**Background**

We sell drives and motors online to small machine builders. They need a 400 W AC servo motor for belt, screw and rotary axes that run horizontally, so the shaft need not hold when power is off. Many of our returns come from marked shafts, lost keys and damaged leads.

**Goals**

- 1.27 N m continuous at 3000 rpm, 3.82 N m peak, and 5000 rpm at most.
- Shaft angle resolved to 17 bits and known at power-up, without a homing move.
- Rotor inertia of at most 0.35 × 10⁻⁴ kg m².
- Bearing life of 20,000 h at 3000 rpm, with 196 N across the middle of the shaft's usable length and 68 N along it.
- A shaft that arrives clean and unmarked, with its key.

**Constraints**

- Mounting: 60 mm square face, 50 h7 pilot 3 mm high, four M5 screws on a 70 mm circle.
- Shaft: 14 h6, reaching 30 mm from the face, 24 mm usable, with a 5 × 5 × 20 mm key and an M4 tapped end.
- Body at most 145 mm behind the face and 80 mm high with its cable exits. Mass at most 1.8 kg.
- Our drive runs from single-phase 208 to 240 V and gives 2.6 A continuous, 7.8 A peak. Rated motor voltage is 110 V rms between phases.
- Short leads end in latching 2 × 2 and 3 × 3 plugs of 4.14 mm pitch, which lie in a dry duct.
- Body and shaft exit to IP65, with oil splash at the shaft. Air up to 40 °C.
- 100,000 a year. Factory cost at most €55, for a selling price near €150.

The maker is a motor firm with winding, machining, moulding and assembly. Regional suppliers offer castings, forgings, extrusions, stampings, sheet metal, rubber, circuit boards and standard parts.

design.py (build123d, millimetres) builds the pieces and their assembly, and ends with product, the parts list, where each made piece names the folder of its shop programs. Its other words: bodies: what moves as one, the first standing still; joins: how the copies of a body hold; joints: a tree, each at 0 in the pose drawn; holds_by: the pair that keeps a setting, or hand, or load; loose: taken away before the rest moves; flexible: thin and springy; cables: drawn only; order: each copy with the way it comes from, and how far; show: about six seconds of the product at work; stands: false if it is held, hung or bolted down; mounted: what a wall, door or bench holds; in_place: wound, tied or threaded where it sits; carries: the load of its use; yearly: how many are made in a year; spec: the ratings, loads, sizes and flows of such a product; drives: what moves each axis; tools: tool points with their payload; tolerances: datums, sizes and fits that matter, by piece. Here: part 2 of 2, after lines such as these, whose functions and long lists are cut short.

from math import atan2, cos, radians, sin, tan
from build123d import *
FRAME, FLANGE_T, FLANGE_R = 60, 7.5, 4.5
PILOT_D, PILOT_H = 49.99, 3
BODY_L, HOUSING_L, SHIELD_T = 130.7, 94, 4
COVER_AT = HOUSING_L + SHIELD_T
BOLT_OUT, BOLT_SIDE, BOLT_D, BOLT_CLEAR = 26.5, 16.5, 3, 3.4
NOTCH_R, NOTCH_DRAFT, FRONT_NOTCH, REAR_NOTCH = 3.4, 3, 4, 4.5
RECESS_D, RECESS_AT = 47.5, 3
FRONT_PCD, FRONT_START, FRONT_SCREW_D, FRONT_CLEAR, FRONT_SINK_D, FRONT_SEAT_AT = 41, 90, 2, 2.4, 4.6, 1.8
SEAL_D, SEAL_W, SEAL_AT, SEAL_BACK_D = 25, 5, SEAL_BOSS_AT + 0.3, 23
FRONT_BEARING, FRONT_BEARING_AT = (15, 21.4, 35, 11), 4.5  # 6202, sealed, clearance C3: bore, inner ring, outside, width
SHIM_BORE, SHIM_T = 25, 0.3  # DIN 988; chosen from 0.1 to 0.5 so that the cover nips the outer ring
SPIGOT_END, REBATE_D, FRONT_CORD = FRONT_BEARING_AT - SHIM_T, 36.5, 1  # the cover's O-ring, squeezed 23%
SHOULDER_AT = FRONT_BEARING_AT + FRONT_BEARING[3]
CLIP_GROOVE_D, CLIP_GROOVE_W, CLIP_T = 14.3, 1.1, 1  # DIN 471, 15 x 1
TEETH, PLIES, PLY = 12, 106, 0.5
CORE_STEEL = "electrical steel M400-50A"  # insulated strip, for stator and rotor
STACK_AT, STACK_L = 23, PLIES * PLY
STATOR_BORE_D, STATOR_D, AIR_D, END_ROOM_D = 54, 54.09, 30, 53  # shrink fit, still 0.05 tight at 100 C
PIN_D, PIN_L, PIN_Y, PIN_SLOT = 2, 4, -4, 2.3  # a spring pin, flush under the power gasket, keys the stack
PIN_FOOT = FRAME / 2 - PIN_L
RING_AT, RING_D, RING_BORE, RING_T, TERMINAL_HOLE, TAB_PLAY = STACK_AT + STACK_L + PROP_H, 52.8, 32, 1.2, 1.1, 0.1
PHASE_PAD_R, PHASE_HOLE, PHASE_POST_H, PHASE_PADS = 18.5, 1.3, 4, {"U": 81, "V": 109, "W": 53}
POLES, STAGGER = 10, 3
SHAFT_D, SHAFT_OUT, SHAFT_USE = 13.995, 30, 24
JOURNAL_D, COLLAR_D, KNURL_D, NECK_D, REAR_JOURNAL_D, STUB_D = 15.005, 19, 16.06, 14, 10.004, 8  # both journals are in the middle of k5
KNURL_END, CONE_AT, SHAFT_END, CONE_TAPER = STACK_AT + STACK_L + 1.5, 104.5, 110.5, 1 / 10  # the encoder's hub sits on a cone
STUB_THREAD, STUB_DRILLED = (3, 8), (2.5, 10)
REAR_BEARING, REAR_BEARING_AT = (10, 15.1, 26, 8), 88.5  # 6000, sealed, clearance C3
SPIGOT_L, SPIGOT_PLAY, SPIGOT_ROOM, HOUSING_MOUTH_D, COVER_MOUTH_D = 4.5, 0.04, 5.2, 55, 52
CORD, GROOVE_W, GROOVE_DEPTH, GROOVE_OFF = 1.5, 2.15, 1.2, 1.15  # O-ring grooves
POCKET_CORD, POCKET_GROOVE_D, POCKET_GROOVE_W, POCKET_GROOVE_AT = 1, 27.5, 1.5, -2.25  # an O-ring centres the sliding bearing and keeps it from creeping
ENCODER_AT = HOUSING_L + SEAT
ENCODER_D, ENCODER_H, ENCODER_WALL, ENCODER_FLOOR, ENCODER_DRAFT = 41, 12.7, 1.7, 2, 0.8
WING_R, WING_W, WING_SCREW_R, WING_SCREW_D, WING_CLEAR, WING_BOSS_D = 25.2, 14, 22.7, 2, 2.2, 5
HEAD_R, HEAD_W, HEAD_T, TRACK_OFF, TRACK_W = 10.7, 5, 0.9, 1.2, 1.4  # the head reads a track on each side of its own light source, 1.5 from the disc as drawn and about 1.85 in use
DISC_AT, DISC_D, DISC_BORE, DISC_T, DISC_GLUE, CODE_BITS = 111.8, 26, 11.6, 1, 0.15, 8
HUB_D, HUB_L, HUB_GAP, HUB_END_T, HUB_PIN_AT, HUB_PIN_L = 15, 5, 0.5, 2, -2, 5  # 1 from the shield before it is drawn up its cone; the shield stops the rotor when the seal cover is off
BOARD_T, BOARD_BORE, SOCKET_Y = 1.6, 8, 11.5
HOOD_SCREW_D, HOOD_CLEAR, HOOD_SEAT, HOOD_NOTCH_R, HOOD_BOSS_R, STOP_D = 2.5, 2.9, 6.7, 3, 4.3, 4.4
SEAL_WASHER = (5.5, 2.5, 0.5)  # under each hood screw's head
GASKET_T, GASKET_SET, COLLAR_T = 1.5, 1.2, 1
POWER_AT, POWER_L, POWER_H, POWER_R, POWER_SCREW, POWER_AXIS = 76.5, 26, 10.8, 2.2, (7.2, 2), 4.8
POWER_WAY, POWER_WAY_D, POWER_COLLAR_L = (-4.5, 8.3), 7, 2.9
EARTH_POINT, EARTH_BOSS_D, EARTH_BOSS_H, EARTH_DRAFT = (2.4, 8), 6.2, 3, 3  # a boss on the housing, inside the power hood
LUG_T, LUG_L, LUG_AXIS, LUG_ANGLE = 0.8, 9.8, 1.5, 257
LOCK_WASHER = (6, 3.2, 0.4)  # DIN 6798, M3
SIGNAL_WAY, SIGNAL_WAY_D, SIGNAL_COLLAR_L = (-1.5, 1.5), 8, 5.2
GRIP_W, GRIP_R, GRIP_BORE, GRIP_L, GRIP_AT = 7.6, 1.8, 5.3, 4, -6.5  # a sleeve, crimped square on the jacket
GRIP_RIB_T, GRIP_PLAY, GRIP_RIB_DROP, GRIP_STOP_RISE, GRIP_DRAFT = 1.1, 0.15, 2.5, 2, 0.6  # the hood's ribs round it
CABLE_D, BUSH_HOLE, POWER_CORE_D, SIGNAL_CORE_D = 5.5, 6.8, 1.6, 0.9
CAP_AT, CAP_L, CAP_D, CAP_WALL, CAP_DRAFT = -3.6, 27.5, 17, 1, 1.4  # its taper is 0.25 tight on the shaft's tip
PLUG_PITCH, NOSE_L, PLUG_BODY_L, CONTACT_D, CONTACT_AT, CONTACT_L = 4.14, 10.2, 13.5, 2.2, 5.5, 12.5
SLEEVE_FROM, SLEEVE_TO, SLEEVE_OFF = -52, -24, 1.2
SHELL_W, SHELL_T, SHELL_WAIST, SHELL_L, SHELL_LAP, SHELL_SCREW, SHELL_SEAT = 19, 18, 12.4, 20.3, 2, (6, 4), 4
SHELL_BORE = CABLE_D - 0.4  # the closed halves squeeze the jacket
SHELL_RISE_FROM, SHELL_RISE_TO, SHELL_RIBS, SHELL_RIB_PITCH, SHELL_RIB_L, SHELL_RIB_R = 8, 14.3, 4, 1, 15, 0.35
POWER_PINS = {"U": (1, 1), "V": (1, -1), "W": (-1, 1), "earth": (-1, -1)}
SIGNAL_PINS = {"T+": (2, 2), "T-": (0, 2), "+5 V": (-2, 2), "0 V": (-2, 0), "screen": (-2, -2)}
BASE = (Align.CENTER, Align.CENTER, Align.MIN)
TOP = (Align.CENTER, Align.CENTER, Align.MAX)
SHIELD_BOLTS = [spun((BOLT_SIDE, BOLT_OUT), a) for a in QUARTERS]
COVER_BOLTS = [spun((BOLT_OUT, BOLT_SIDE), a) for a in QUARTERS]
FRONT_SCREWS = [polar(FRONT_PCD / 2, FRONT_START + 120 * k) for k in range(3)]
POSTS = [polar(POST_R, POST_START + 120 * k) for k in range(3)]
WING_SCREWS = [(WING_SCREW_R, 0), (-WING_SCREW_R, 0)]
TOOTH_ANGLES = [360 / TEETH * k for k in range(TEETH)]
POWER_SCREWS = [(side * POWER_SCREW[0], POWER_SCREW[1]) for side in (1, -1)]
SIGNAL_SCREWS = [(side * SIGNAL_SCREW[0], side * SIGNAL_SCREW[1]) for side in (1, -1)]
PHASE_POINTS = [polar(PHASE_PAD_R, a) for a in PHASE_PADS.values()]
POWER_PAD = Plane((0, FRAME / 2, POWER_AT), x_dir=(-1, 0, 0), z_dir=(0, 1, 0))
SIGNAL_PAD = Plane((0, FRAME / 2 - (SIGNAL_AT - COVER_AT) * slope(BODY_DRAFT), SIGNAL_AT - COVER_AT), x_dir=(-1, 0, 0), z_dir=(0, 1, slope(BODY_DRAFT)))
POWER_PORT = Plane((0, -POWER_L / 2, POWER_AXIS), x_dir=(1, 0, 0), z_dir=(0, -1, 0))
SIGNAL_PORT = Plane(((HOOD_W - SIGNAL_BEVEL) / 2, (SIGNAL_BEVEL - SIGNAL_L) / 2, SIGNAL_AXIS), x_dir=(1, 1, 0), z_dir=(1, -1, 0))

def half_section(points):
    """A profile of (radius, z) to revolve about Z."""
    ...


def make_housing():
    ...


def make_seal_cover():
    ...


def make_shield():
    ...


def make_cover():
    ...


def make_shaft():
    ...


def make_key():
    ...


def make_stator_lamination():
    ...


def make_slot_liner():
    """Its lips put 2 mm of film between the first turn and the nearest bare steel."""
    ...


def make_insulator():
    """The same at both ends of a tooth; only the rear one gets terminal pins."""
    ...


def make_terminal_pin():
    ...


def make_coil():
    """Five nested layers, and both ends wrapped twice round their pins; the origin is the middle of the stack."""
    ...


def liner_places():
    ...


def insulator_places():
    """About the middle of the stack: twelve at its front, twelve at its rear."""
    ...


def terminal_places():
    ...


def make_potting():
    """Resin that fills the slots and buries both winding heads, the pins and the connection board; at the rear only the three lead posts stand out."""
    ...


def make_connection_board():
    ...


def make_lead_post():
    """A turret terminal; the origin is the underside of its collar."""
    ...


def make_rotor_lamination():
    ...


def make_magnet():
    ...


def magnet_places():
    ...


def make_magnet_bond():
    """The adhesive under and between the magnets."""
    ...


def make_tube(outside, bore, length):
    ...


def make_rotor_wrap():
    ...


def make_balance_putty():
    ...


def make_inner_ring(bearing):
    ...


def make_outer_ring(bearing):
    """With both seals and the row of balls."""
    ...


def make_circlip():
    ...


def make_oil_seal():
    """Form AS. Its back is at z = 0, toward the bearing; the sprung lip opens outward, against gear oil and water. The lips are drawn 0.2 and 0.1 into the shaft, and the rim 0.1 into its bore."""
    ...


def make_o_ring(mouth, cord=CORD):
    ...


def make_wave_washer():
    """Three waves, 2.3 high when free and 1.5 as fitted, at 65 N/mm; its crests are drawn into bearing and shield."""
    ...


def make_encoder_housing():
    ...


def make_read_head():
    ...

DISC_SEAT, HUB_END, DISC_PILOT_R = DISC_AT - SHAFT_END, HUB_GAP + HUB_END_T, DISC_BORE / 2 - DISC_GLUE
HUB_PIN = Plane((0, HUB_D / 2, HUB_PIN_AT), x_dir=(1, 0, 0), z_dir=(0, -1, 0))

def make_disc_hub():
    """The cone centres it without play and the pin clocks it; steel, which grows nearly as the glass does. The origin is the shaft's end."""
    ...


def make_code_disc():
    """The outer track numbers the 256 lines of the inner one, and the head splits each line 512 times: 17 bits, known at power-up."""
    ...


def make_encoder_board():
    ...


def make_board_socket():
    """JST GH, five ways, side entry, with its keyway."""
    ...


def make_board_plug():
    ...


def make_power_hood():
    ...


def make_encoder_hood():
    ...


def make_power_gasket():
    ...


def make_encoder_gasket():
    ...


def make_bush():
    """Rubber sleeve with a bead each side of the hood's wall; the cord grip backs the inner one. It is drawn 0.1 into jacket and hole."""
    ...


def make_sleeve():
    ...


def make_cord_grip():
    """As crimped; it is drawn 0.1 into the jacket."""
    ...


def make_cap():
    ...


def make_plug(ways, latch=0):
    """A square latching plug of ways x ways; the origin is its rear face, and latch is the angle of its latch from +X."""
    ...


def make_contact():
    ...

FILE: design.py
def make_plug_shell():
    """One half of the encoder plug's clamp shell: a screw head sinks in on one side and a nut on the other."""
    plug = 3 * PLUG_PITCH + 1.6
    with BuildPart() as shell:
        with BuildSketch(Plane.YZ):
            Polygon((0, 0), (SHELL_WAIST / 2, 0), (SHELL_WAIST / 2, SHELL_RISE_FROM), (SHELL_T / 2, SHELL_RISE_TO), (SHELL_T / 2, SHELL_L), (0, SHELL_L), align=None)
        extrude(amount=SHELL_W / 2, both=True)
        chamfer(shell.edges().filter_by(lambda e: e.center().Y > 1 and abs(e.center().X) > 1), 0.4)
        rise = Vector(SHELL_T / 2 - SHELL_WAIST / 2, SHELL_RISE_TO - SHELL_RISE_FROM).normalized()
        with BuildSketch(Plane.YZ):
            with Locations(*[Vector(SHELL_WAIST / 2, SHELL_RISE_FROM) + rise * SHELL_RIB_PITCH * (k + 0.5) for k in range(SHELL_RIBS)]):
                Circle(SHELL_RIB_R)  # finger ribs
        extrude(amount=SHELL_RIB_L / 2, both=True)
        with BuildSketch(Plane.YZ):
            Polygon((0, SHELL_RISE_FROM), (SHELL_WAIST / 2 - 2, SHELL_RISE_FROM), (plug / 2, SHELL_RISE_TO), (plug / 2, SHELL_L - SHELL_LAP + 0.9), (0, SHELL_L - SHELL_LAP + 0.9), align=None)
        extrude(amount=plug / 2 + 1, both=True, mode=Mode.SUBTRACT)
        with Locations((0, 0, SHELL_L)):
            Box(plug, plug, SHELL_LAP, align=TOP, mode=Mode.SUBTRACT)
        with Locations((0, SHELL_T / 2, SHELL_L)):
            Box(10, 1.6, 4.4, mode=Mode.SUBTRACT)
        Hole(SHELL_BORE / 2, 9)
        with BuildSketch(Plane.XZ.offset(-SHELL_SEAT)):
            with Locations(SHELL_SCREW):
                Circle(2.3)
            with Locations((-SHELL_SCREW[0], SHELL_SCREW[1])):
                RegularPolygon(2.05, 6, major_radius=False)
        extrude(amount=-SHELL_T, mode=Mode.SUBTRACT)
        with Locations(Plane.XZ), Locations(SHELL_SCREW, (-SHELL_SCREW[0], SHELL_SCREW[1])):
            Hole(1.1)
    return shell.part


def make_cable_tie():
    """Drawn tight round two leads that lie side by side along X."""
    with BuildPart() as tie:
        with BuildSketch():
            SlotCenterToCenter(CABLE_D + 0.2, CABLE_D + 2.2)
            SlotCenterToCenter(CABLE_D + 0.2, CABLE_D + 0.2, mode=Mode.SUBTRACT)
        extrude(amount=1.25, both=True)
        with Locations(Pos(CABLE_D / 2, 0) * Rot(0, 0, -45) * Pos(CABLE_D / 2 + 2.5, 0)):
            Box(4, 5, 4.6)
            with Locations((2.4, 0)):
                Box(1.2, 1, 2.5)
    return tie.part


def make_earth_lug():
    with BuildPart() as lug:
        with BuildSketch():
            Circle(2.8)
            Rectangle(LUG_L, 2.8, align=(Align.MIN, Align.CENTER))
            Circle(1.6, mode=Mode.SUBTRACT)
        extrude(amount=LUG_T)
        with Locations((LUG_L - 2.5, 0, LUG_AXIS)):
            Cylinder(1.45, 5, rotation=(0, 90, 0))
    return lug.part


def make_label(width, height):
    with BuildPart() as label:
        with BuildSketch():
            RectangleRounded(width, height, 0.8)
        extrude(amount=0.1)
    return label.part


def shank(d, length):
    return half_section([(0, 0), (d / 2, 0), (d / 2, 0.12 * d - length), (0.38 * d, -length), (0, -length)])


def make_cap_screw(length):
    """ISO 4762, M3."""
    with BuildPart() as screw:
        revolve(shank(BOLT_D, length))
        revolve(half_section([(0, 0), (2.75, 0), (2.75, 2.7), (2.5, 3), (0, 3)]))
        with BuildSketch(Plane.XY.offset(3)):
            RegularPolygon(1.25, 6, major_radius=False)
        extrude(amount=-1.65, mode=Mode.SUBTRACT)
    return screw.part


def make_pan_screw(d, length):
    """ISO 7045 with a cross recess; 2.2 is the pointed screw for plastics."""
    head, height = {2: (4, 1.6), 2.2: (4.2, 1.8), 2.5: (5, 2.1), 3: (5.6, 2.4)}[d]
    with BuildPart() as screw:
        revolve(shank(d, length))
        revolve(half_section([(0, 0), (head / 2, 0), (head / 2, 0.45 * height), (0.42 * head, 0.8 * height), (0.29 * head, height), (0, height)]))
        with BuildSketch(*[Plane.XZ.rotated((0, 0, a)) for a in (0, 90)]):
            Polygon((-0.29 * head, height), (-0.08 * head, 0.3 * height), (0.08 * head, 0.3 * height), (0.29 * head, height), align=None)
        extrude(amount=0.065 * head, both=True, mode=Mode.SUBTRACT)
    return screw.part


def make_pin(length):
    """ISO 8752, 2.3 when free; it is drawn 0.05 into its hole."""
    with BuildPart() as pin:
        Cylinder(PIN_D / 2 + 0.05, length, align=BASE)
        chamfer(pin.edges().filter_by(GeomType.CIRCLE), 0.2)
        Hole(PIN_D / 2 - 0.35)
        Box(0.2, PIN_D, length, align=(Align.CENTER, Align.MIN, Align.MIN), mode=Mode.SUBTRACT)
    return pin.part


def make_shim():
    return make_tube(FRONT_BEARING[2] - 0.1, SHIM_BORE, SHIM_T)


def make_lock_washer():
    return make_tube(*LOCK_WASHER)


def make_seal_washer():
    return make_tube(*SEAL_WASHER)


def make_nut():
    """ISO 4032, M2."""
    with BuildPart() as nut:
        with BuildSketch():
            RegularPolygon(2, 6, major_radius=False)
            Circle(1, mode=Mode.SUBTRACT)
        extrude(amount=1.6)
    return nut.part


# Places in the product: the motor lies on its side, with its shaft toward -Y
MOTOR = Location(Plane((0, 0, FRAME / 2), x_dir=(-1, 0, 0), z_dir=(0, 1, 0)))
FORWARD = Rot(0, 180, 0)
STACK_MID = STACK_AT + STACK_L / 2


def at(station, point=(0, 0), turn=0):
    return MOTOR * Pos(*point, station) * Rot(0, 0, turn)


def spot(place, x=0, y=0, z=0):
    return [round(v, 3) for v in (place * Pos(x, y, z)).position]


def way(place, x, y, z):
    return [round(v, 3) for v in ((place * Pos(x, y, z)).position - place.position).normalized()]


POWER_SEAT, SIGNAL_SEAT = MOTOR * Location(POWER_PAD), at(COVER_AT) * Location(SIGNAL_PAD)
POWER_BOX, SIGNAL_BOX = POWER_SEAT * Pos(0, 0, GASKET_SET), SIGNAL_SEAT * Pos(0, 0, GASKET_SET)
POWER_EXIT, SIGNAL_EXIT = POWER_BOX * Location(POWER_PORT), SIGNAL_BOX * Location(SIGNAL_PORT)
LUG = POWER_SEAT * Pos(*EARTH_POINT, EARTH_BOSS_H) * Rot(0, 0, LUG_ANGLE)
HOOD_SEATS = [box * Pos(*p, HOOD_SEAT) for box, screws in ((POWER_BOX, POWER_SCREWS), (SIGNAL_BOX, SIGNAL_SCREWS)) for p in screws]
ENCODER = at(ENCODER_AT, turn=180)  # its socket faces away from the hood, which gives the cores their slack
SOCKET = ENCODER * Pos(0, SOCKET_Y, ENCODER_H + BOARD_T)
TIE = Location(Plane((10.4, 41, 69.8), x_dir=(0.76, 0.25, 0.6), z_dir=(0.31, -0.95, 0)))
SHELL_ROLL = 28
SHELL = Location(Plane((53, 60, SHELL_W / 2 * cos(radians(SHELL_ROLL)) + SHELL_T / 2 * sin(radians(SHELL_ROLL)) - 0.15), x_dir=(-sin(radians(SHELL_ROLL)), 0, -cos(radians(SHELL_ROLL))), z_dir=(0, 1, 0)))
SHELL_HALVES = [SHELL, SHELL * Rot(0, 0, 180)]
SIGNAL_PLUG = SHELL * Pos(0, 0, SHELL_L - SHELL_LAP)
POWER_PLUG = Location(Plane((21, 160, PLUG_PITCH + 0.8), x_dir=(-5, -1, 0), z_dir=(-1, 5, 0)))

if __name__ == "__main__":
    stator_lamination, rotor_lamination, magnet, putty = make_stator_lamination(), make_rotor_lamination(), make_magnet(), make_balance_putty()
    liner, insulator, coil, terminal, lead_post, seal_washer = make_slot_liner(), make_insulator(), make_coil(), make_terminal_pin(), make_lead_post(), make_seal_washer()
    front_screw, shield_screw, cover_screw = make_pan_screw(FRONT_SCREW_D, 6), make_cap_screw(10), make_cap_screw(40)
    wing_screw, board_screw, hood_screw = make_pan_screw(WING_SCREW_D, 6), make_pan_screw(2.2, 6.5), make_pan_screw(HOOD_SCREW_D, 12)
    bush, grip, contact, shell, shell_screw, nut = make_bush(), make_cord_grip(), make_contact(), make_plug_shell(), make_pan_screw(2, 10), make_nut()
    assembly = Compound(children=[
        at(0) * make_housing(),  # Housing-1
        at(0) * make_seal_cover(),  # Seal cover-1
        *[at(FRONT_SEAT_AT, p) * FORWARD * front_screw for p in FRONT_SCREWS],  # Front screw
        at((RECESS_AT + SPIGOT_END) / 2) * make_o_ring(REBATE_D, FRONT_CORD),  # Front O-ring-1
        at(SPIGOT_END) * make_shim(),  # Bearing shim-1
        at(SEAL_AT + SEAL_W) * FORWARD * make_oil_seal(),  # Oil seal-1
        at(FRONT_BEARING_AT) * make_outer_ring(FRONT_BEARING),  # Front bearing outer ring-1
        at(FRONT_BEARING_AT) * make_inner_ring(FRONT_BEARING),  # Front bearing inner ring-1
        at(FRONT_BEARING_AT - CLIP_T) * make_circlip(),  # Circlip-1
        *[at(STACK_AT + k * PLY) * stator_lamination for k in range(PLIES)],  # Stator lamination
        *[at(STACK_MID) * place * liner for place in liner_places()],  # Slot liner
        *[at(STACK_MID) * place * insulator for place in insulator_places()],  # Tooth insulator
        *[at(STACK_MID) * place * terminal for place in terminal_places()],  # Terminal pin
        *[at(STACK_MID, turn=a) * coil for a in TOOTH_ANGLES],  # Coil
        at(STACK_MID) * make_potting(),  # Potting-1
        at(RING_AT) * make_connection_board(),  # Connection board-1
        *[at(RING_AT + RING_T, p) * lead_post for p in PHASE_POINTS],  # Lead post
        POWER_SEAT * Pos(0, PIN_Y, -PIN_L) * make_pin(PIN_L),  # Stator pin-1
        at(0) * make_shaft(),  # Shaft-1
        at(0) * make_key(),  # Key-1
        *[at(STACK_AT + k * PLY, turn=STAGGER * (k >= PLIES / 2)) * rotor_lamination for k in range(PLIES)],  # Rotor lamination
        *[at(STACK_AT) * place * magnet for place in magnet_places()],  # Magnet
        at(STACK_AT) * make_magnet_bond(),  # Magnet bond-1
        at(STACK_AT) * make_rotor_wrap(),  # Rotor wrap-1
        *[place * putty for place in (at(STACK_AT, turn=270) * FORWARD, at(STACK_AT + STACK_L, turn=90))],  # Balance putty
        at(REAR_BEARING_AT) * make_outer_ring(REAR_BEARING),  # Rear bearing outer ring-1
        at(REAR_BEARING_AT) * make_inner_ring(REAR_BEARING),  # Rear bearing inner ring-1
        at(REAR_BEARING_AT + REAR_BEARING[3]) * make_wave_washer(),  # Wave washer-1
        at(HOUSING_L) * make_shield(),  # Rear shield-1
        at(HOUSING_L + POCKET_GROOVE_AT + POCKET_GROOVE_W / 2) * make_o_ring(POCKET_GROOVE_D, POCKET_CORD),  # Bearing O-ring-1
        at(HOUSING_L - GROOVE_OFF - GROOVE_W / 2) * make_o_ring(HOUSING_MOUTH_D),  # Housing O-ring-1
        at(COVER_AT + GROOVE_OFF + GROOVE_W / 2) * make_o_ring(COVER_MOUTH_D),  # Cover O-ring-1
        *[at(COVER_AT, p) * shield_screw for p in SHIELD_BOLTS],  # Shield screw
        LUG * make_earth_lug(),  # Earth lug-1
        LUG * Pos(0, 0, LUG_T) * make_lock_washer(),  # Lock washer-1
        LUG * Pos(0, 0, LUG_T + LOCK_WASHER[2]) * make_pan_screw(BOLT_D, 6),  # Earth screw-1
        ENCODER * make_encoder_housing(),  # Encoder housing-1
        *[at(ENCODER_AT + ENCODER_FLOOR, p) * wing_screw for p in WING_SCREWS],  # Wing screw
        at(SHAFT_END) * make_disc_hub(),  # Disc hub-1
        at(SHAFT_END) * Location(HUB_PIN) * make_pin(HUB_PIN_L),  # Hub pin-1
        at(DISC_AT) * make_code_disc(),  # Code disc-1
        at(SHAFT_END + HUB_END) * make_pan_screw(STUB_THREAD[0], 8),  # Hub screw-1
        ENCODER * Pos(0, 0, ENCODER_H) * make_encoder_board(),  # Encoder board-1
        ENCODER * Pos(-HEAD_R, 0, ENCODER_H) * FORWARD * make_read_head(),  # Read head-1
        *[ENCODER * Pos(*p, ENCODER_H + BOARD_T) * board_screw for p in POSTS],  # Board screw
        SOCKET * make_board_socket(),  # Board socket-1
        SOCKET * make_board_plug(),  # Board plug-1
        at(COVER_AT) * make_cover(),  # Encoder cover-1
        *[at(BODY_L - REAR_NOTCH, p) * cover_screw for p in COVER_BOLTS],  # Cover screw
        POWER_SEAT * make_power_gasket(),  # Power gasket-1
        POWER_BOX * make_power_hood(),  # Power hood-1
        SIGNAL_SEAT * make_encoder_gasket(),  # Encoder gasket-1
        SIGNAL_BOX * make_encoder_hood(),  # Encoder hood-1
        *[seat * seal_washer for seat in HOOD_SEATS],  # Sealing washer
        *[seat * Pos(0, 0, SEAL_WASHER[2]) * hood_screw for seat in HOOD_SEATS],  # Hood screw
        *[place * bush for place in (POWER_EXIT, SIGNAL_EXIT)],  # Cable bush
        *[place * Pos(0, 0, GRIP_AT) * grip for place in (POWER_EXIT, SIGNAL_EXIT)],  # Cord grip
        TIE * make_cable_tie(),  # Cable tie-1
        POWER_PLUG * Pos(0, SLEEVE_OFF, SLEEVE_FROM) * make_sleeve(),  # Lead sleeve-1
        POWER_PLUG * make_plug(2),  # Power plug-1
        SIGNAL_PLUG * make_plug(3, -90),  # Encoder plug-1
        *[plug * Pos(x * PLUG_PITCH / 2, y * PLUG_PITCH / 2, CONTACT_AT) * contact for plug, pins in ((POWER_PLUG, POWER_PINS), (SIGNAL_PLUG, SIGNAL_PINS)) for x, y in pins.values()],  # Contact
        *[half * shell for half in SHELL_HALVES],  # Plug shell
        *[half * Pos(SHELL_SCREW[0], SHELL_SEAT, SHELL_SCREW[1]) * Rot(-90, 0, 0) * shell_screw for half in SHELL_HALVES],  # Shell screw
        *[half * Pos(-SHELL_SCREW[0], SHELL_SEAT, SHELL_SCREW[1]) * Rot(-90, 0, 0) * nut for half in SHELL_HALVES],  # Shell nut
        at(BODY_L, (-2, 0.5)) * make_label(20, 12),  # Caution label-1
        at(STACK_MID, (-FRAME / 2, 0)) * Rot(0, -90, 0) * make_label(46, 26),  # Rating label-1
        at(CAP_AT) * FORWARD * make_cap(),  # Shipping cap-1
    ])


def copies(name, count, first=1):
    return [f"{name}-{k}" for k in range(first, first + count)]


def made(folder, material, finish):
    return {"folder": folder, "material": material, "finish": finish}


def bought(name, material, finish, grams):
    return {"bought": name, "material": material, "finish": finish, "grams": grams}


def lead(d, finish, points):
    """A cable through (point, direction) pairs; a bare point takes its direction from its neighbours."""
    spots = [p[0] if len(p) == 2 else p for p in points]
    through = []
    for k, p in enumerate(points):
        heading = p[1] if len(p) == 2 else (Vector(spots[k + 1]) - Vector(spots[k])).normalized() + (Vector(spots[k]) - Vector(spots[k - 1])).normalized()
        through.append(["frame", list(spots[k]), [round(v, 3) for v in Vector(heading).normalized()]])
    return {"d": d, "finish": finish, "through": through}


def along(place, point, heading):
    return spot(place, *point), way(place, *heading)


def put(names, heading, travel):
    return {"put": names if isinstance(names, list) else [names], "from": heading, "travel": travel}


def stacked(plies):
    return [{"put": [plies[0]]}, *[put(ply, REAR, 3) for ply in plies[1:]]]

def hood_steps(name, k, port, down):
    """The lead is threaded through the bush and the grip is crimped on its jacket in the open; the hood then slides up the lead, tilted, and swings down over the grip."""
    return {"group": name.lower(), "steps": [{"put": [f"{name}-1"]}, put(f"Cable bush-{k}", way(port, 0, 0, 1), 5), put(f"Cord grip-{k}", down, 12)]}


FRONT, REAR, ABOVE = [0, -1, 0], [0, 1, 0], [0, 0, 1]
STATOR, ROTOR = copies("Stator lamination", PLIES), copies("Rotor lamination", PLIES)
COILS, LINERS, INSULATORS, MAGNETS = copies("Coil", TEETH), copies("Slot liner", TEETH), copies("Tooth insulator", 2 * TEETH), copies("Magnet", 2 * POLES)
TERMINAL_PINS, LEAD_POSTS = copies("Terminal pin", 2 * TEETH), copies("Lead post", 3)
CORES = ROTOR[:PLIES // 2], ROTOR[PLIES // 2:]
LOCKED = {"Housing-1": [*copies("Front screw", 3), *copies("Shield screw", 4), *copies("Cover screw", 4), *copies("Hood screw", 2)],
          "Encoder cover-1": copies("Hood screw", 2, 3), "Rear shield-1": copies("Wing screw", 2), "Shaft-1": ["Hub screw-1"]}
CORE_COLOURS = {"U": "red plastic", "V": "white plastic", "W": "black plastic", "earth": "green plastic",
                "T+": "blue plastic", "T-": "purple plastic", "+5 V": "brown plastic", "0 V": "black plastic", "screen": "grey plastic"}
JACKET_IN = GRIP_AT - GRIP_PLAY - GRIP_RIB_T

POWER_LEAD = lead(CABLE_D, "black rubber", [
    *[along(POWER_EXIT, (0, 0, z), (0, 0, 1)) for z in (JACKET_IN, 0.4)], along(TIE, (-CABLE_D / 2 - 0.1, 0, 0), (0, 0, 1)),
    (13.5, 26, 67.5), (22.5, -3, 69.5), (30, -17.5, 64), (38, -24, 54), (44, -22, 42.5), (47, -12, 31.5), (47.5, -2, 26), (45.5, 28.5, 17), (39, 67.5, 8.5),
    *[along(POWER_PLUG, (0, SLEEVE_OFF, z), (0, 0, 1)) for z in (SLEEVE_FROM, SLEEVE_TO)]])
SIGNAL_LEAD = lead(CABLE_D, "black rubber", [
    *[along(SIGNAL_EXIT, (0, 0, z), (0, 0, 1)) for z in (JACKET_IN, 0.4)], (13.5, 103.5, 67.5), (14, 82.5, 75), (12, 62, 74.5), along(TIE, (CABLE_D / 2 + 0.1, 0, 0), (0, 0, 1)),
    (21.5, 17.5, 70.5), (31, -7, 67.5), (38.5, -17.5, 61.5), (45, -20.5, 52), (49.5, -17, 42), (52.5, -6, 31.5), (54, 20, 17), *[along(SHELL, (0, 0, z), (0, 0, 1)) for z in (-1, 8)]])

# The phases run from the jacket over the earth lug, and down through the housing to their posts; the earth core ends in its lug inside the hood
POST_AT = RING_AT + RING_T + PHASE_POST_H - 1.4
CORE_LANES = {"U": ((0, 1.4), (0, 1.4)), "V": ((1.2, 0.3), (1.1, 0)), "W": ((-1.2, 0.3), (-1.1, 0))}  # in the jacket, and in the way
POWER_CORES = [lead(POWER_CORE_D, CORE_COLOURS[name], [
    along(POWER_EXIT, (x, y, JACKET_IN), (0, 0, -1)), along(POWER_BOX, (x - 0.4, 2.2, POWER_AXIS + y + 0.8), (-0.4, 1, 0)),
    along(POWER_SEAT, (POWER_WAY[0] + u, POWER_WAY[1] + v, 0), (0, 0, -1)), along(MOTOR, (px, py + PHASE_HOLE / 2, POST_AT), (px + POWER_WAY[0] + u, py - PIN_FOOT, 0))])
    for (name, ((x, y), (u, v))), (px, py) in zip(CORE_LANES.items(), PHASE_POINTS)]
POWER_CORES.append(lead(POWER_CORE_D, CORE_COLOURS["earth"], [along(POWER_EXIT, (0, -1.2, JACKET_IN), (0, 0, -1)), along(LUG, (LUG_L, 0, LUG_AXIS), (-1, 0, 0))]))
POWER_TAILS = [lead(POWER_CORE_D, CORE_COLOURS[name], [
    along(POWER_PLUG, (0.9 * x, SLEEVE_OFF + 0.9 * y, SLEEVE_TO), (0, 0, 1)), *[along(POWER_PLUG, (x * PLUG_PITCH / 2, y * PLUG_PITCH / 2, z), (0, 0, 1)) for z in (-1, CONTACT_AT)]]) for name, (x, y) in POWER_PINS.items()]

# The encoder cores, from the jacket down through the cover and in a bow to the board's plug, which is pushed in with the cover off
SIGNAL_CORES = [lead(SIGNAL_CORE_D, CORE_COLOURS[name], [
    along(SIGNAL_EXIT, (-k, 0, JACKET_IN), (0, 0, -1)), *[along(SIGNAL_BOX, (SIGNAL_WAY[0] - 0.7 * k, SIGNAL_WAY[1] - 0.6 * k, z), (0, 0, -1)) for z in (0, -GASKET_SET - SIGNAL_COLLAR_L)],
    *[spot(at(station, (x + 1.35 * k, y))) for x, y, station in ((6, 13, 124.5), (11, 1, 126))], along(MOTOR, (2 + 1.35 * k, -15.5, 127.4), (-0.5, -1, 0)),
    along(SOCKET, (-1.25 * k, 9.1, 6.5), (0, 0, -1)), along(SOCKET, (-1.25 * k, 4.7, 2.1), (0, -1, 0))]) for k, name in enumerate(SIGNAL_PINS, -2)]
SIGNAL_TAILS = [lead(SIGNAL_CORE_D, CORE_COLOURS[name], [
    along(SHELL, (0.5 * x, 0.5 * y, SHELL_RISE_FROM), (0, 0, 1)), *[along(SIGNAL_PLUG, (x * PLUG_PITCH / 2, y * PLUG_PITCH / 2, z), (0, 0, 1)) for z in (-0.3, CONTACT_AT)]]) for name, (x, y) in SIGNAL_PINS.items()]

product = {
    "name": "AC servo motor, 400 W, 60 mm frame",
    "yearly": 100000,
    "pieces": {
        "Housing": made("housing", "aluminium A380", "black paint"),  # mounting face, pilot and bores are masked and stay bright
        "Seal cover": made("seal_cover", "aluminium A380", "black paint"),
        "Rear shield": made("rear_shield", "aluminium A380", "black paint"),
        "Encoder cover": made("encoder_cover", "aluminium A380", "black paint"),
        "Shaft": made("shaft", "steel C45", "steel"),
        "Stator lamination": made("stator_lamination", CORE_STEEL, "steel"),
        "Rotor lamination": made("rotor_lamination", CORE_STEEL, "steel"),
        "Slot liner": made("slot_liner", "PET", "white plastic"),
        "Tooth insulator": made("tooth_insulator", "PBT-GF30 V0", "black plastic"),
        "Connection board": made("connection_board", "FR4", "green plastic"),
        "Encoder housing": made("encoder_housing", "PPS-GF40", "dark grey plastic"),
        "Disc hub": made("disc_hub", "free-cutting steel 11SMnPb30", "blackened steel"),
        "Encoder board": made("encoder_board", "FR4", "green plastic"),
        "Power hood": made("power_hood", "PA6-GF30 V0", "black plastic"),
        "Encoder hood": made("encoder_hood", "PA6-GF30 V0", "black plastic"),
        "Power gasket": made("power_gasket", "rubber NBR", "black rubber"),
        "Encoder gasket": made("encoder_gasket", "rubber NBR", "black rubber"),
        "Shipping cap": {**made("shipping_cap", "LDPE", "#0aa5dc plastic"), "flexible": True},
        "Coil": bought("enamelled copper winding wire 0.56 mm, 44 turns, 2.6 A", "copper", "copper", 12.3),  # the wire is bought and wound on the tooth; its turns are drawn as one solid
        "Terminal pin": bought("knurled terminal pin 0.8 x 5.7, tinned", "phosphor bronze", "tin", 0.025),
        "Lead post": bought("turret solder terminal for a 1.3 mm hole, 10 A", "brass C360", "tin", 0.07),
        "Potting": bought("two-part epoxy potting resin, filled", "epoxy resin", "#e6dfcf plastic", 35),
        "Magnet": bought("NdFeB arc magnet N45SH, 26.5 x 7.6 x 2.9", "neodymium", "nickel", 3.8),
        "Magnet bond": bought("heat-curing epoxy resin for magnets", "epoxy resin", "grey plastic", 0.9),
        "Rotor wrap": bought("glass-fibre banding tape 0.2 mm", "glass fibre tape", "#d8c690 plastic", 1.7),
        "Balance putty": bought("epoxy balancing putty", "epoxy resin", "grey plastic", 0.03),
        "Front bearing outer ring": {"bought": "BEARING 6202"},
        "Front bearing inner ring": {"bought": "BEARING 6202"},
        "Rear bearing outer ring": {"bought": "BEARING 6000"},
        "Rear bearing inner ring": {"bought": "BEARING 6000"},
        "Circlip": {**bought("circlip DIN 471 15 x 1", "spring steel", "blackened steel", 0.7), "flexible": True},
        "Wave washer": {**bought("wave spring washer 19.5 x 25.6 x 0.3 for a 26 mm bearing, 50 N", "spring steel", "steel", 0.5), "flexible": True},
        "Oil seal": bought("radial shaft seal DIN 3760 AS 15 x 25 x 5 NBR", "rubber NBR", "black rubber", 3),
        "Bearing shim": bought("shim ring DIN 988 25 x 35 x 0.3", "steel DC01", "steel", 1.1),
        "Stator pin": {**bought("slotted spring pin ISO 8752 2 x 4", "spring steel", "blackened steel", 0.06), "flexible": True},
        "Hub pin": {**bought("slotted spring pin ISO 8752 2 x 5", "spring steel", "blackened steel", 0.07), "flexible": True},
        "Sealing washer": bought("nylon sealing washer 2.5 x 5.5 x 0.5", "PA6", "black plastic", 0.01),
        "Lock washer": bought("serrated lock washer DIN 6798 M3", "spring steel", "zinc steel", 0.06),
        "Front O-ring": {"bought": "ORING 34.5x1", "material": "rubber NBR"},
        "Bearing O-ring": {"bought": "ORING 25.5x1", "material": "rubber NBR"},
        "Housing O-ring": {"bought": "ORING 52x1.5", "material": "rubber NBR"},
        "Cover O-ring": {"bought": "ORING 49x1.5", "material": "rubber NBR"},
        "Key": bought("parallel key DIN 6885 AB 5 x 5 x 20", "steel C45", "steel", 3.8),
        "Code disc": bought("reflective chrome-on-glass code disc 26 x 11.6 x 1, 256 lines and a pseudo-random track", "glass", "chrome", 1.1),
        "Read head": bought("reflective absolute optical encoder chip iC-PZ2656, optoQFN32 5 x 5, 5 V", "epoxy", "black plastic", 0.06),
        "Board socket": bought("JST GH socket SM05B-GHS-TB, 5 ways, 1 A", "PA6", "#efe9d8 plastic", 0.2),
        "Board plug": bought("JST GH plug GHR-05V-S with contacts, 5 ways, 1 A", "PBT-GF30", "white plastic", 0.1),
        "Earth lug": bought("crimp ring terminal M3 for 0.75 mm2", "copper", "tin", 0.5),
        "Cable bush": bought("rubber grommet for 5.5 mm cable", "rubber NBR", "black rubber", 0.1),
        "Lead sleeve": bought("heat-shrink sleeve 8 mm, 28 long", "PVC", "black rubber", 0.4),
        "Cord grip": bought("square-crimped cord grip sleeve for 5.5 mm cable", "brass C260", "brass", 1.1),
        "Cable tie": {**bought("cable tie 2.5 x 100, cut off", "PA6", "black plastic", 0.2), "flexible": True},
        "Power plug": bought("Mini-Universal MATE-N-LOK plug housing, 2 x 2, 600 V 9 A", "PA6", "black plastic", 1.8),
        "Encoder plug": bought("Mini-Universal MATE-N-LOK plug housing, 3 x 3", "PA6", "black plastic", 3.6),
        "Contact": bought("crimp contact for Mini-Universal MATE-N-LOK, 9 A", "brass C260", "tin", 0.2),
        "Plug shell": bought("strain-relief shell half for a 3 x 3 plug", "PA6", "black plastic", 1.7),
        "Caution label": bought("self-adhesive polyester label 20 x 12", "PET", "#f0e68c plastic", 0.03),
        "Rating label": bought("self-adhesive polyester label 46 x 26", "PET", "light grey plastic", 0.15),
        "Front screw": {"bought": "ISO7045 M2x6", "finish": "blackened steel"},
        "Shield screw": {"bought": "ISO4762 M3x10", "finish": "blackened steel"},
        "Cover screw": {"bought": "ISO4762 M3x40", "finish": "blackened steel"},
        "Hood screw": {"bought": "ISO7045 M2.5x12", "finish": "blackened steel"},
        "Earth screw": {"bought": "ISO7045 M3x6"},
        "Wing screw": {"bought": "ISO7045 M2x6"},
        "Hub screw": {"bought": "ISO7045 M3x8"},
        "Board screw": {"bought": "TAPPING 2.2x6.5"},
        "Shell screw": {"bought": "ISO7045 M2x10", "finish": "blackened steel"},
        "Shell nut": {"bought": "ISO4032 M2", "finish": "blackened steel"},
    },
    "bodies": {
        "frame": ["Housing-1"],
        "rotor": ["Shaft-1", "Key-1", *ROTOR, *MAGNETS, "Magnet bond-1", "Rotor wrap-1", *copies("Balance putty", 2), "Front bearing inner ring-1", "Rear bearing inner ring-1", "Circlip-1", "Disc hub-1", "Hub pin-1", "Code disc-1", "Hub screw-1"],
        "cap": ["Shipping cap-1"],
    },
    "joins": [
        *[[a, b, "glue"] for stack in (STATOR, *CORES) for a, b in zip(stack, stack[1:])],  # dots of adhesive, put on the strip as it enters the die
        *[[ply, "Housing-1", "press"] for ply in STATOR],  # shrunk in as one stack
        *[[ply, "Shaft-1", "press"] for ply in ROTOR],  # pressed on a straight knurl, which is drawn plain
        ["Stator pin-1", "Housing-1", "press"],
        *[[COILS[k % TEETH], name, "tie"] for k, name in enumerate(INSULATORS)],
        *[[name, "Potting-1", "glue"] for name in (*COILS, *INSULATORS, *LINERS, "Connection board-1")],
        *[[name, INSULATORS[TEETH + k // 2], "press"] for k, name in enumerate(TERMINAL_PINS)],
        *[[name, COILS[k // 2], "solder"] for k, name in enumerate(TERMINAL_PINS)],
        *[[name, "Connection board-1", "solder"] for name in (*TERMINAL_PINS, *LEAD_POSTS)],
        ["Potting-1", STATOR[0], "glue"],
        ["Potting-1", STATOR[-1], "glue"],
        *[[name, "Magnet bond-1", "glue"] for name in (*MAGNETS, *ROTOR)],
        *[[name, "Rotor wrap-1", "glue"] for name in MAGNETS],  # the tape's resin, cured in an oven
        ["Balance putty-1", ROTOR[0], "glue"],
        ["Balance putty-2", ROTOR[-1], "glue"],
        ["Front bearing inner ring-1", "Shaft-1", "press"],
        ["Rear bearing inner ring-1", "Shaft-1", "press"],
        ["Circlip-1", "Shaft-1", "snap"],
        ["Key-1", "Shaft-1", "press"],  # tapped in between the keyway's flanks
        ["Oil seal-1", "Seal cover-1", "press"],
        ["Code disc-1", "Disc hub-1", "glue"],  # an elastic adhesive, 0.15 thick round the bore
        ["Hub pin-1", "Disc hub-1", "press"],
        ["Read head-1", "Encoder board-1", "solder"],
        ["Board socket-1", "Encoder board-1", "solder"],
        ["Board plug-1", "Board socket-1", "press"],  # it latches
        *[[screw, host, "glue"] for host, screws in LOCKED.items() for screw in screws],  # a removable compound locks their threads
        ["Cable bush-1", "Power hood-1", "press"],
        ["Cable bush-2", "Encoder hood-1", "press"],
        *[[name, "Power plug-1", "press"] for name in copies("Contact", 4)],  # each latches by its lances
        *[[name, "Encoder plug-1", "press"] for name in copies("Contact", 5, 5)],  # likewise
        ["Caution label-1", "Encoder cover-1", "glue"],
        ["Rating label-1", "Housing-1", "glue"],
    ],
    "joints": [
        {"name": "shaft", "type": "hinge", "on": "frame", "moves": "rotor", "at": spot(at(FRONT_BEARING_AT)), "axis": FRONT},
        {"name": "cap", "type": "slide", "on": "rotor", "moves": "cap", "at": spot(at(CAP_AT)), "axis": FRONT, "range": [0, 40], "loose": True, "holds_by": ["Shipping cap-1", "Shaft-1"]},
    ],
    # 176 turns a phase, 1.57 ohm cold; with the magnets at 100 C, 18.7 mV/rpm, and after 0.09 N m of drag 1.30 N m at 2.6 A and 3.85 N m at 7.8 A; 5000 rpm at most
    # At its rating it loses 41 W in copper and about 28 W in iron and friction: 94 C at the frame, on the usual plate in air of 40 C
    # All twelve coils drive all twenty magnets; one of each is named
    "drives": [{"joint": "shaft", "by": [COILS[0], MAGNETS[0]], "rated": 1.27, "peak": 3.82, "speed": 30000, "brake": False}],
    "tools": [{"on": "Shaft-1", "at": spot(at(SHAFT_USE / 2 - SHAFT_OUT)), "payload_kg": 20}],  # the permitted radial load of 196 N
    # Rails, all from the separate drive, which also holds the overload trip and the emergency stop:
    #   U, V, W: three-phase PWM, 110 V rms, 2.6 A rated and 7.8 A peak; power plug pins 1 to 3, 0.75 mm2 cores, lead posts, connection board, terminal pins, four coils a phase in star
    #   earth: power plug pin 4, to a lug and screw of its own on the housing, inside the power hood
    #   +5 V, 0.1 A and 0 V: encoder plug pins 7 and 8, to the encoder board, which feeds read head, controller, memory and line driver
    #   T+ and T-: RS-485 position data on pins 1 and 4, to the drive's encoder input; screen on pin 9
    "cables": [POWER_LEAD, SIGNAL_LEAD, *POWER_CORES, *POWER_TAILS, *SIGNAL_CORES, *SIGNAL_TAILS],
    "order": [
        {"put": ["Housing-1"]},
        {"group": "stator", "steps": [
            *stacked(STATOR),
            put(LINERS, REAR, 58),
            put(INSULATORS[:TEETH], FRONT, 5),
            put(INSULATORS[TEETH:], REAR, 5),
            put(TERMINAL_PINS, REAR, 6),
            {"put": COILS, "in_place": "wound"},  # the needle wraps each end on its pin
            put("Connection board-1", REAR, 6),
            put(LEAD_POSTS, REAR, 4),
            {"put": ["Potting-1"], "in_place": "poured"}]},  # in a mould, under vacuum
        put("@stator", REAR, 80),  # into the housing at 180 C, before any bearing or rubber
        put("Stator pin-1", ABOVE, 8),
        put("Power gasket-1", ABOVE, 6),
        put("Earth lug-1", ABOVE, 8),
        put("Lock washer-1", ABOVE, 8),
        put("Earth screw-1", ABOVE, 12),
        hood_steps("Power hood", 1, POWER_EXIT, way(POWER_SEAT, 0, 0, -1)),
        put("@power hood", ABOVE, 12),  # the phases are soldered to their posts through the open rear
        put(copies("Sealing washer", 2), ABOVE, 8),
        put(copies("Hood screw", 2), ABOVE, 20),
        {"group": "shield", "steps": [
            {"put": ["Rear shield-1"]},
            put("Housing O-ring-1", FRONT, 8),
            put("Cover O-ring-1", REAR, 8),
            put("Wave washer-1", FRONT, 14),
            put("Bearing O-ring-1", FRONT, 8)]},
        put("@shield", REAR, 28),
        put(copies("Shield screw", 4), REAR, 28),
        {"group": "front core", "steps": stacked(CORES[0])},
        {"group": "rear core", "steps": stacked(CORES[1])},
        {"group": "rotor", "steps": [
            {"put": ["Shaft-1"]},
            put("@front core", REAR, 90),
            put("@rear core", REAR, 64),
            put(MAGNETS[:POLES], FRONT, 82),
            put(MAGNETS[POLES:], REAR, 66),
            {"put": ["Magnet bond-1"], "in_place": "poured"},  # it is spread on the core before the magnets go on
            {"put": ["Rotor wrap-1"], "in_place": "wound"},
            put("Balance putty-1", FRONT, 56),
            put("Balance putty-2", REAR, 40),
            put(["Rear bearing outer ring-1", "Rear bearing inner ring-1"], REAR, 26),
            put(["Front bearing outer ring-1", "Front bearing inner ring-1"], FRONT, 48),
            put("Circlip-1", FRONT, 38)]},
        put("@rotor", FRONT, 118),  # between centres, the rear one reaching through the shield, until both bearings are in their seats
        put("Bearing shim-1", FRONT, 38),
        {"group": "seal cover", "steps": [{"put": ["Seal cover-1"]}, put("Oil seal-1", FRONT, 8), put("Front O-ring-1", REAR, 4)]},
        put("@seal cover", FRONT, 38),
        put(copies("Front screw", 3), FRONT, 25),
        put("Encoder housing-1", REAR, 14),
        put(copies("Wing screw", 2), REAR, 20),
        {"group": "disc", "steps": [
            {"put": ["Disc hub-1"]},
            put("Hub pin-1", ABOVE, 8),
            put("Code disc-1", REAR, 5)]},  # on a taper mandrel; the tracks are centred under a camera, to 0.005, before the adhesive is cured
        put("@disc", REAR, 14),
        put("Hub screw-1", REAR, 14),
        {"group": "board", "steps": [{"put": ["Encoder board-1"]}, put("Read head-1", FRONT, 3), put("Board socket-1", REAR, 5)]},
        put("@board", REAR, 6),
        put(copies("Board screw", 3), REAR, 14),
        # Phasing: the shaft is spun while the read head learns what eccentricity is left; direct current from U to V and W then locks the rotor,
        # and the angle read there is stored in the board's memory as the commutation offset
        hood_steps("Encoder hood", 2, SIGNAL_EXIT, way(SIGNAL_SEAT, 0, 0, -1)),
        {"group": "cover", "steps": [
            {"put": ["Encoder cover-1"]},
            put("Encoder gasket-1", way(SIGNAL_SEAT, 0, 0, 1), 8),
            put("@encoder hood", way(SIGNAL_SEAT, 0, 0, 1), 8),
            put(copies("Sealing washer", 2, 3), way(SIGNAL_SEAT, 0, 0, 1), 8),
            put(copies("Hood screw", 2, 3), way(SIGNAL_SEAT, 0, 0, 1), 20)]},
        put("Board plug-1", way(SOCKET, 0, 1, 0), 22),  # it takes its contacts once the cores are through the cover
        put("@cover", REAR, 28),
        put(copies("Cover screw", 4), REAR, 48),
        put("Lead sleeve-1", way(POWER_PLUG, 0, 0, 1), 30),
        {"group": "power plug", "steps": [{"put": ["Power plug-1"]}, put(copies("Contact", 4), way(POWER_PLUG, 0, 0, -1), 25)]},
        put("@power plug", ABOVE, 20),
        {"group": "encoder plug", "steps": [
            {"put": ["Encoder plug-1"]},
            put(copies("Contact", 5, 5), way(SHELL, 0, 0, -1), 25),
            *[put(f"Plug shell-{k + 1}", way(half, 0, 1, 0), 12) for k, half in enumerate(SHELL_HALVES)],
            *[put(f"Shell nut-{k + 1}", way(half, 0, 1, 0), 8) for k, half in enumerate(SHELL_HALVES)],
            *[put(f"Shell screw-{k + 1}", way(half, 0, 1, 0), 18) for k, half in enumerate(SHELL_HALVES)]]},
        put("@encoder plug", ABOVE, 30),
        put("Caution label-1", REAR, 5),
        put("Rating label-1", [1, 0, 0], 5),
        put("Key-1", ABOVE, 30),
        put("Shipping cap-1", FRONT, 30),
        {"put": ["Cable tie-1"], "in_place": "tied"},
    ],
    "show": [
        {"move": {"cap": 40}, "seconds": 1},
        {"move": {"shaft": 90}, "seconds": 0.7},
        {"move": {"shaft": -180}, "seconds": 0.9},
        {"move": {"shaft": 1080}, "seconds": 2.4, "steady": True},
        {"move": {"cap": 0}, "seconds": 1},
    ],
    "tolerances": {
        "Housing": {"features": [{"at": [PILOT_D / 2, 0, -PILOT_H / 2], "size": [-0.015, 0.01]},  # 50 h7
                                 {"at": [STATOR_BORE_D / 2, 0, STACK_MID], "size": "JS6"}]},
        "Stator lamination": {"features": [{"at": [STATOR_D / 2, 0, PLY / 2], "size": [-0.04, 0.04]}]},
        "Shaft": {"features": [{"at": [d / 2, 0, station], "size": "js5"}  # the end lies within 14 h6, and both journals are k5
                               for d, station in ((SHAFT_D, SHAFT_USE / 2 - SHAFT_OUT), (JOURNAL_D, SHOULDER_AT - 1), (REAR_JOURNAL_D, REAR_BEARING_AT + 1))]},
    },
    "stands": False,
    "mounted": ["Housing-1"],
    "carries": [{"on": ["Shaft-1"], "newtons": 196}],
    "spec": {
        "grams": 1600,
        "volts": 110,
        "watts": 400,
        "ip": 65,
        "mates": [["Housing-1", "PCD 70"], ["Shaft-1", "M4"]],
        "loads": [
            {"on": "Shaft-1", "newtons": 196, "way": [0, 0, -1], "at": spot(at(SHAFT_USE / 2 - SHAFT_OUT))},
            {"on": "Shaft-1", "newtons": 68, "way": REAR, "at": spot(at(-SHAFT_OUT))},
            {"joint": "shaft", "newton_metres": 3.82},
        ],
    },
}
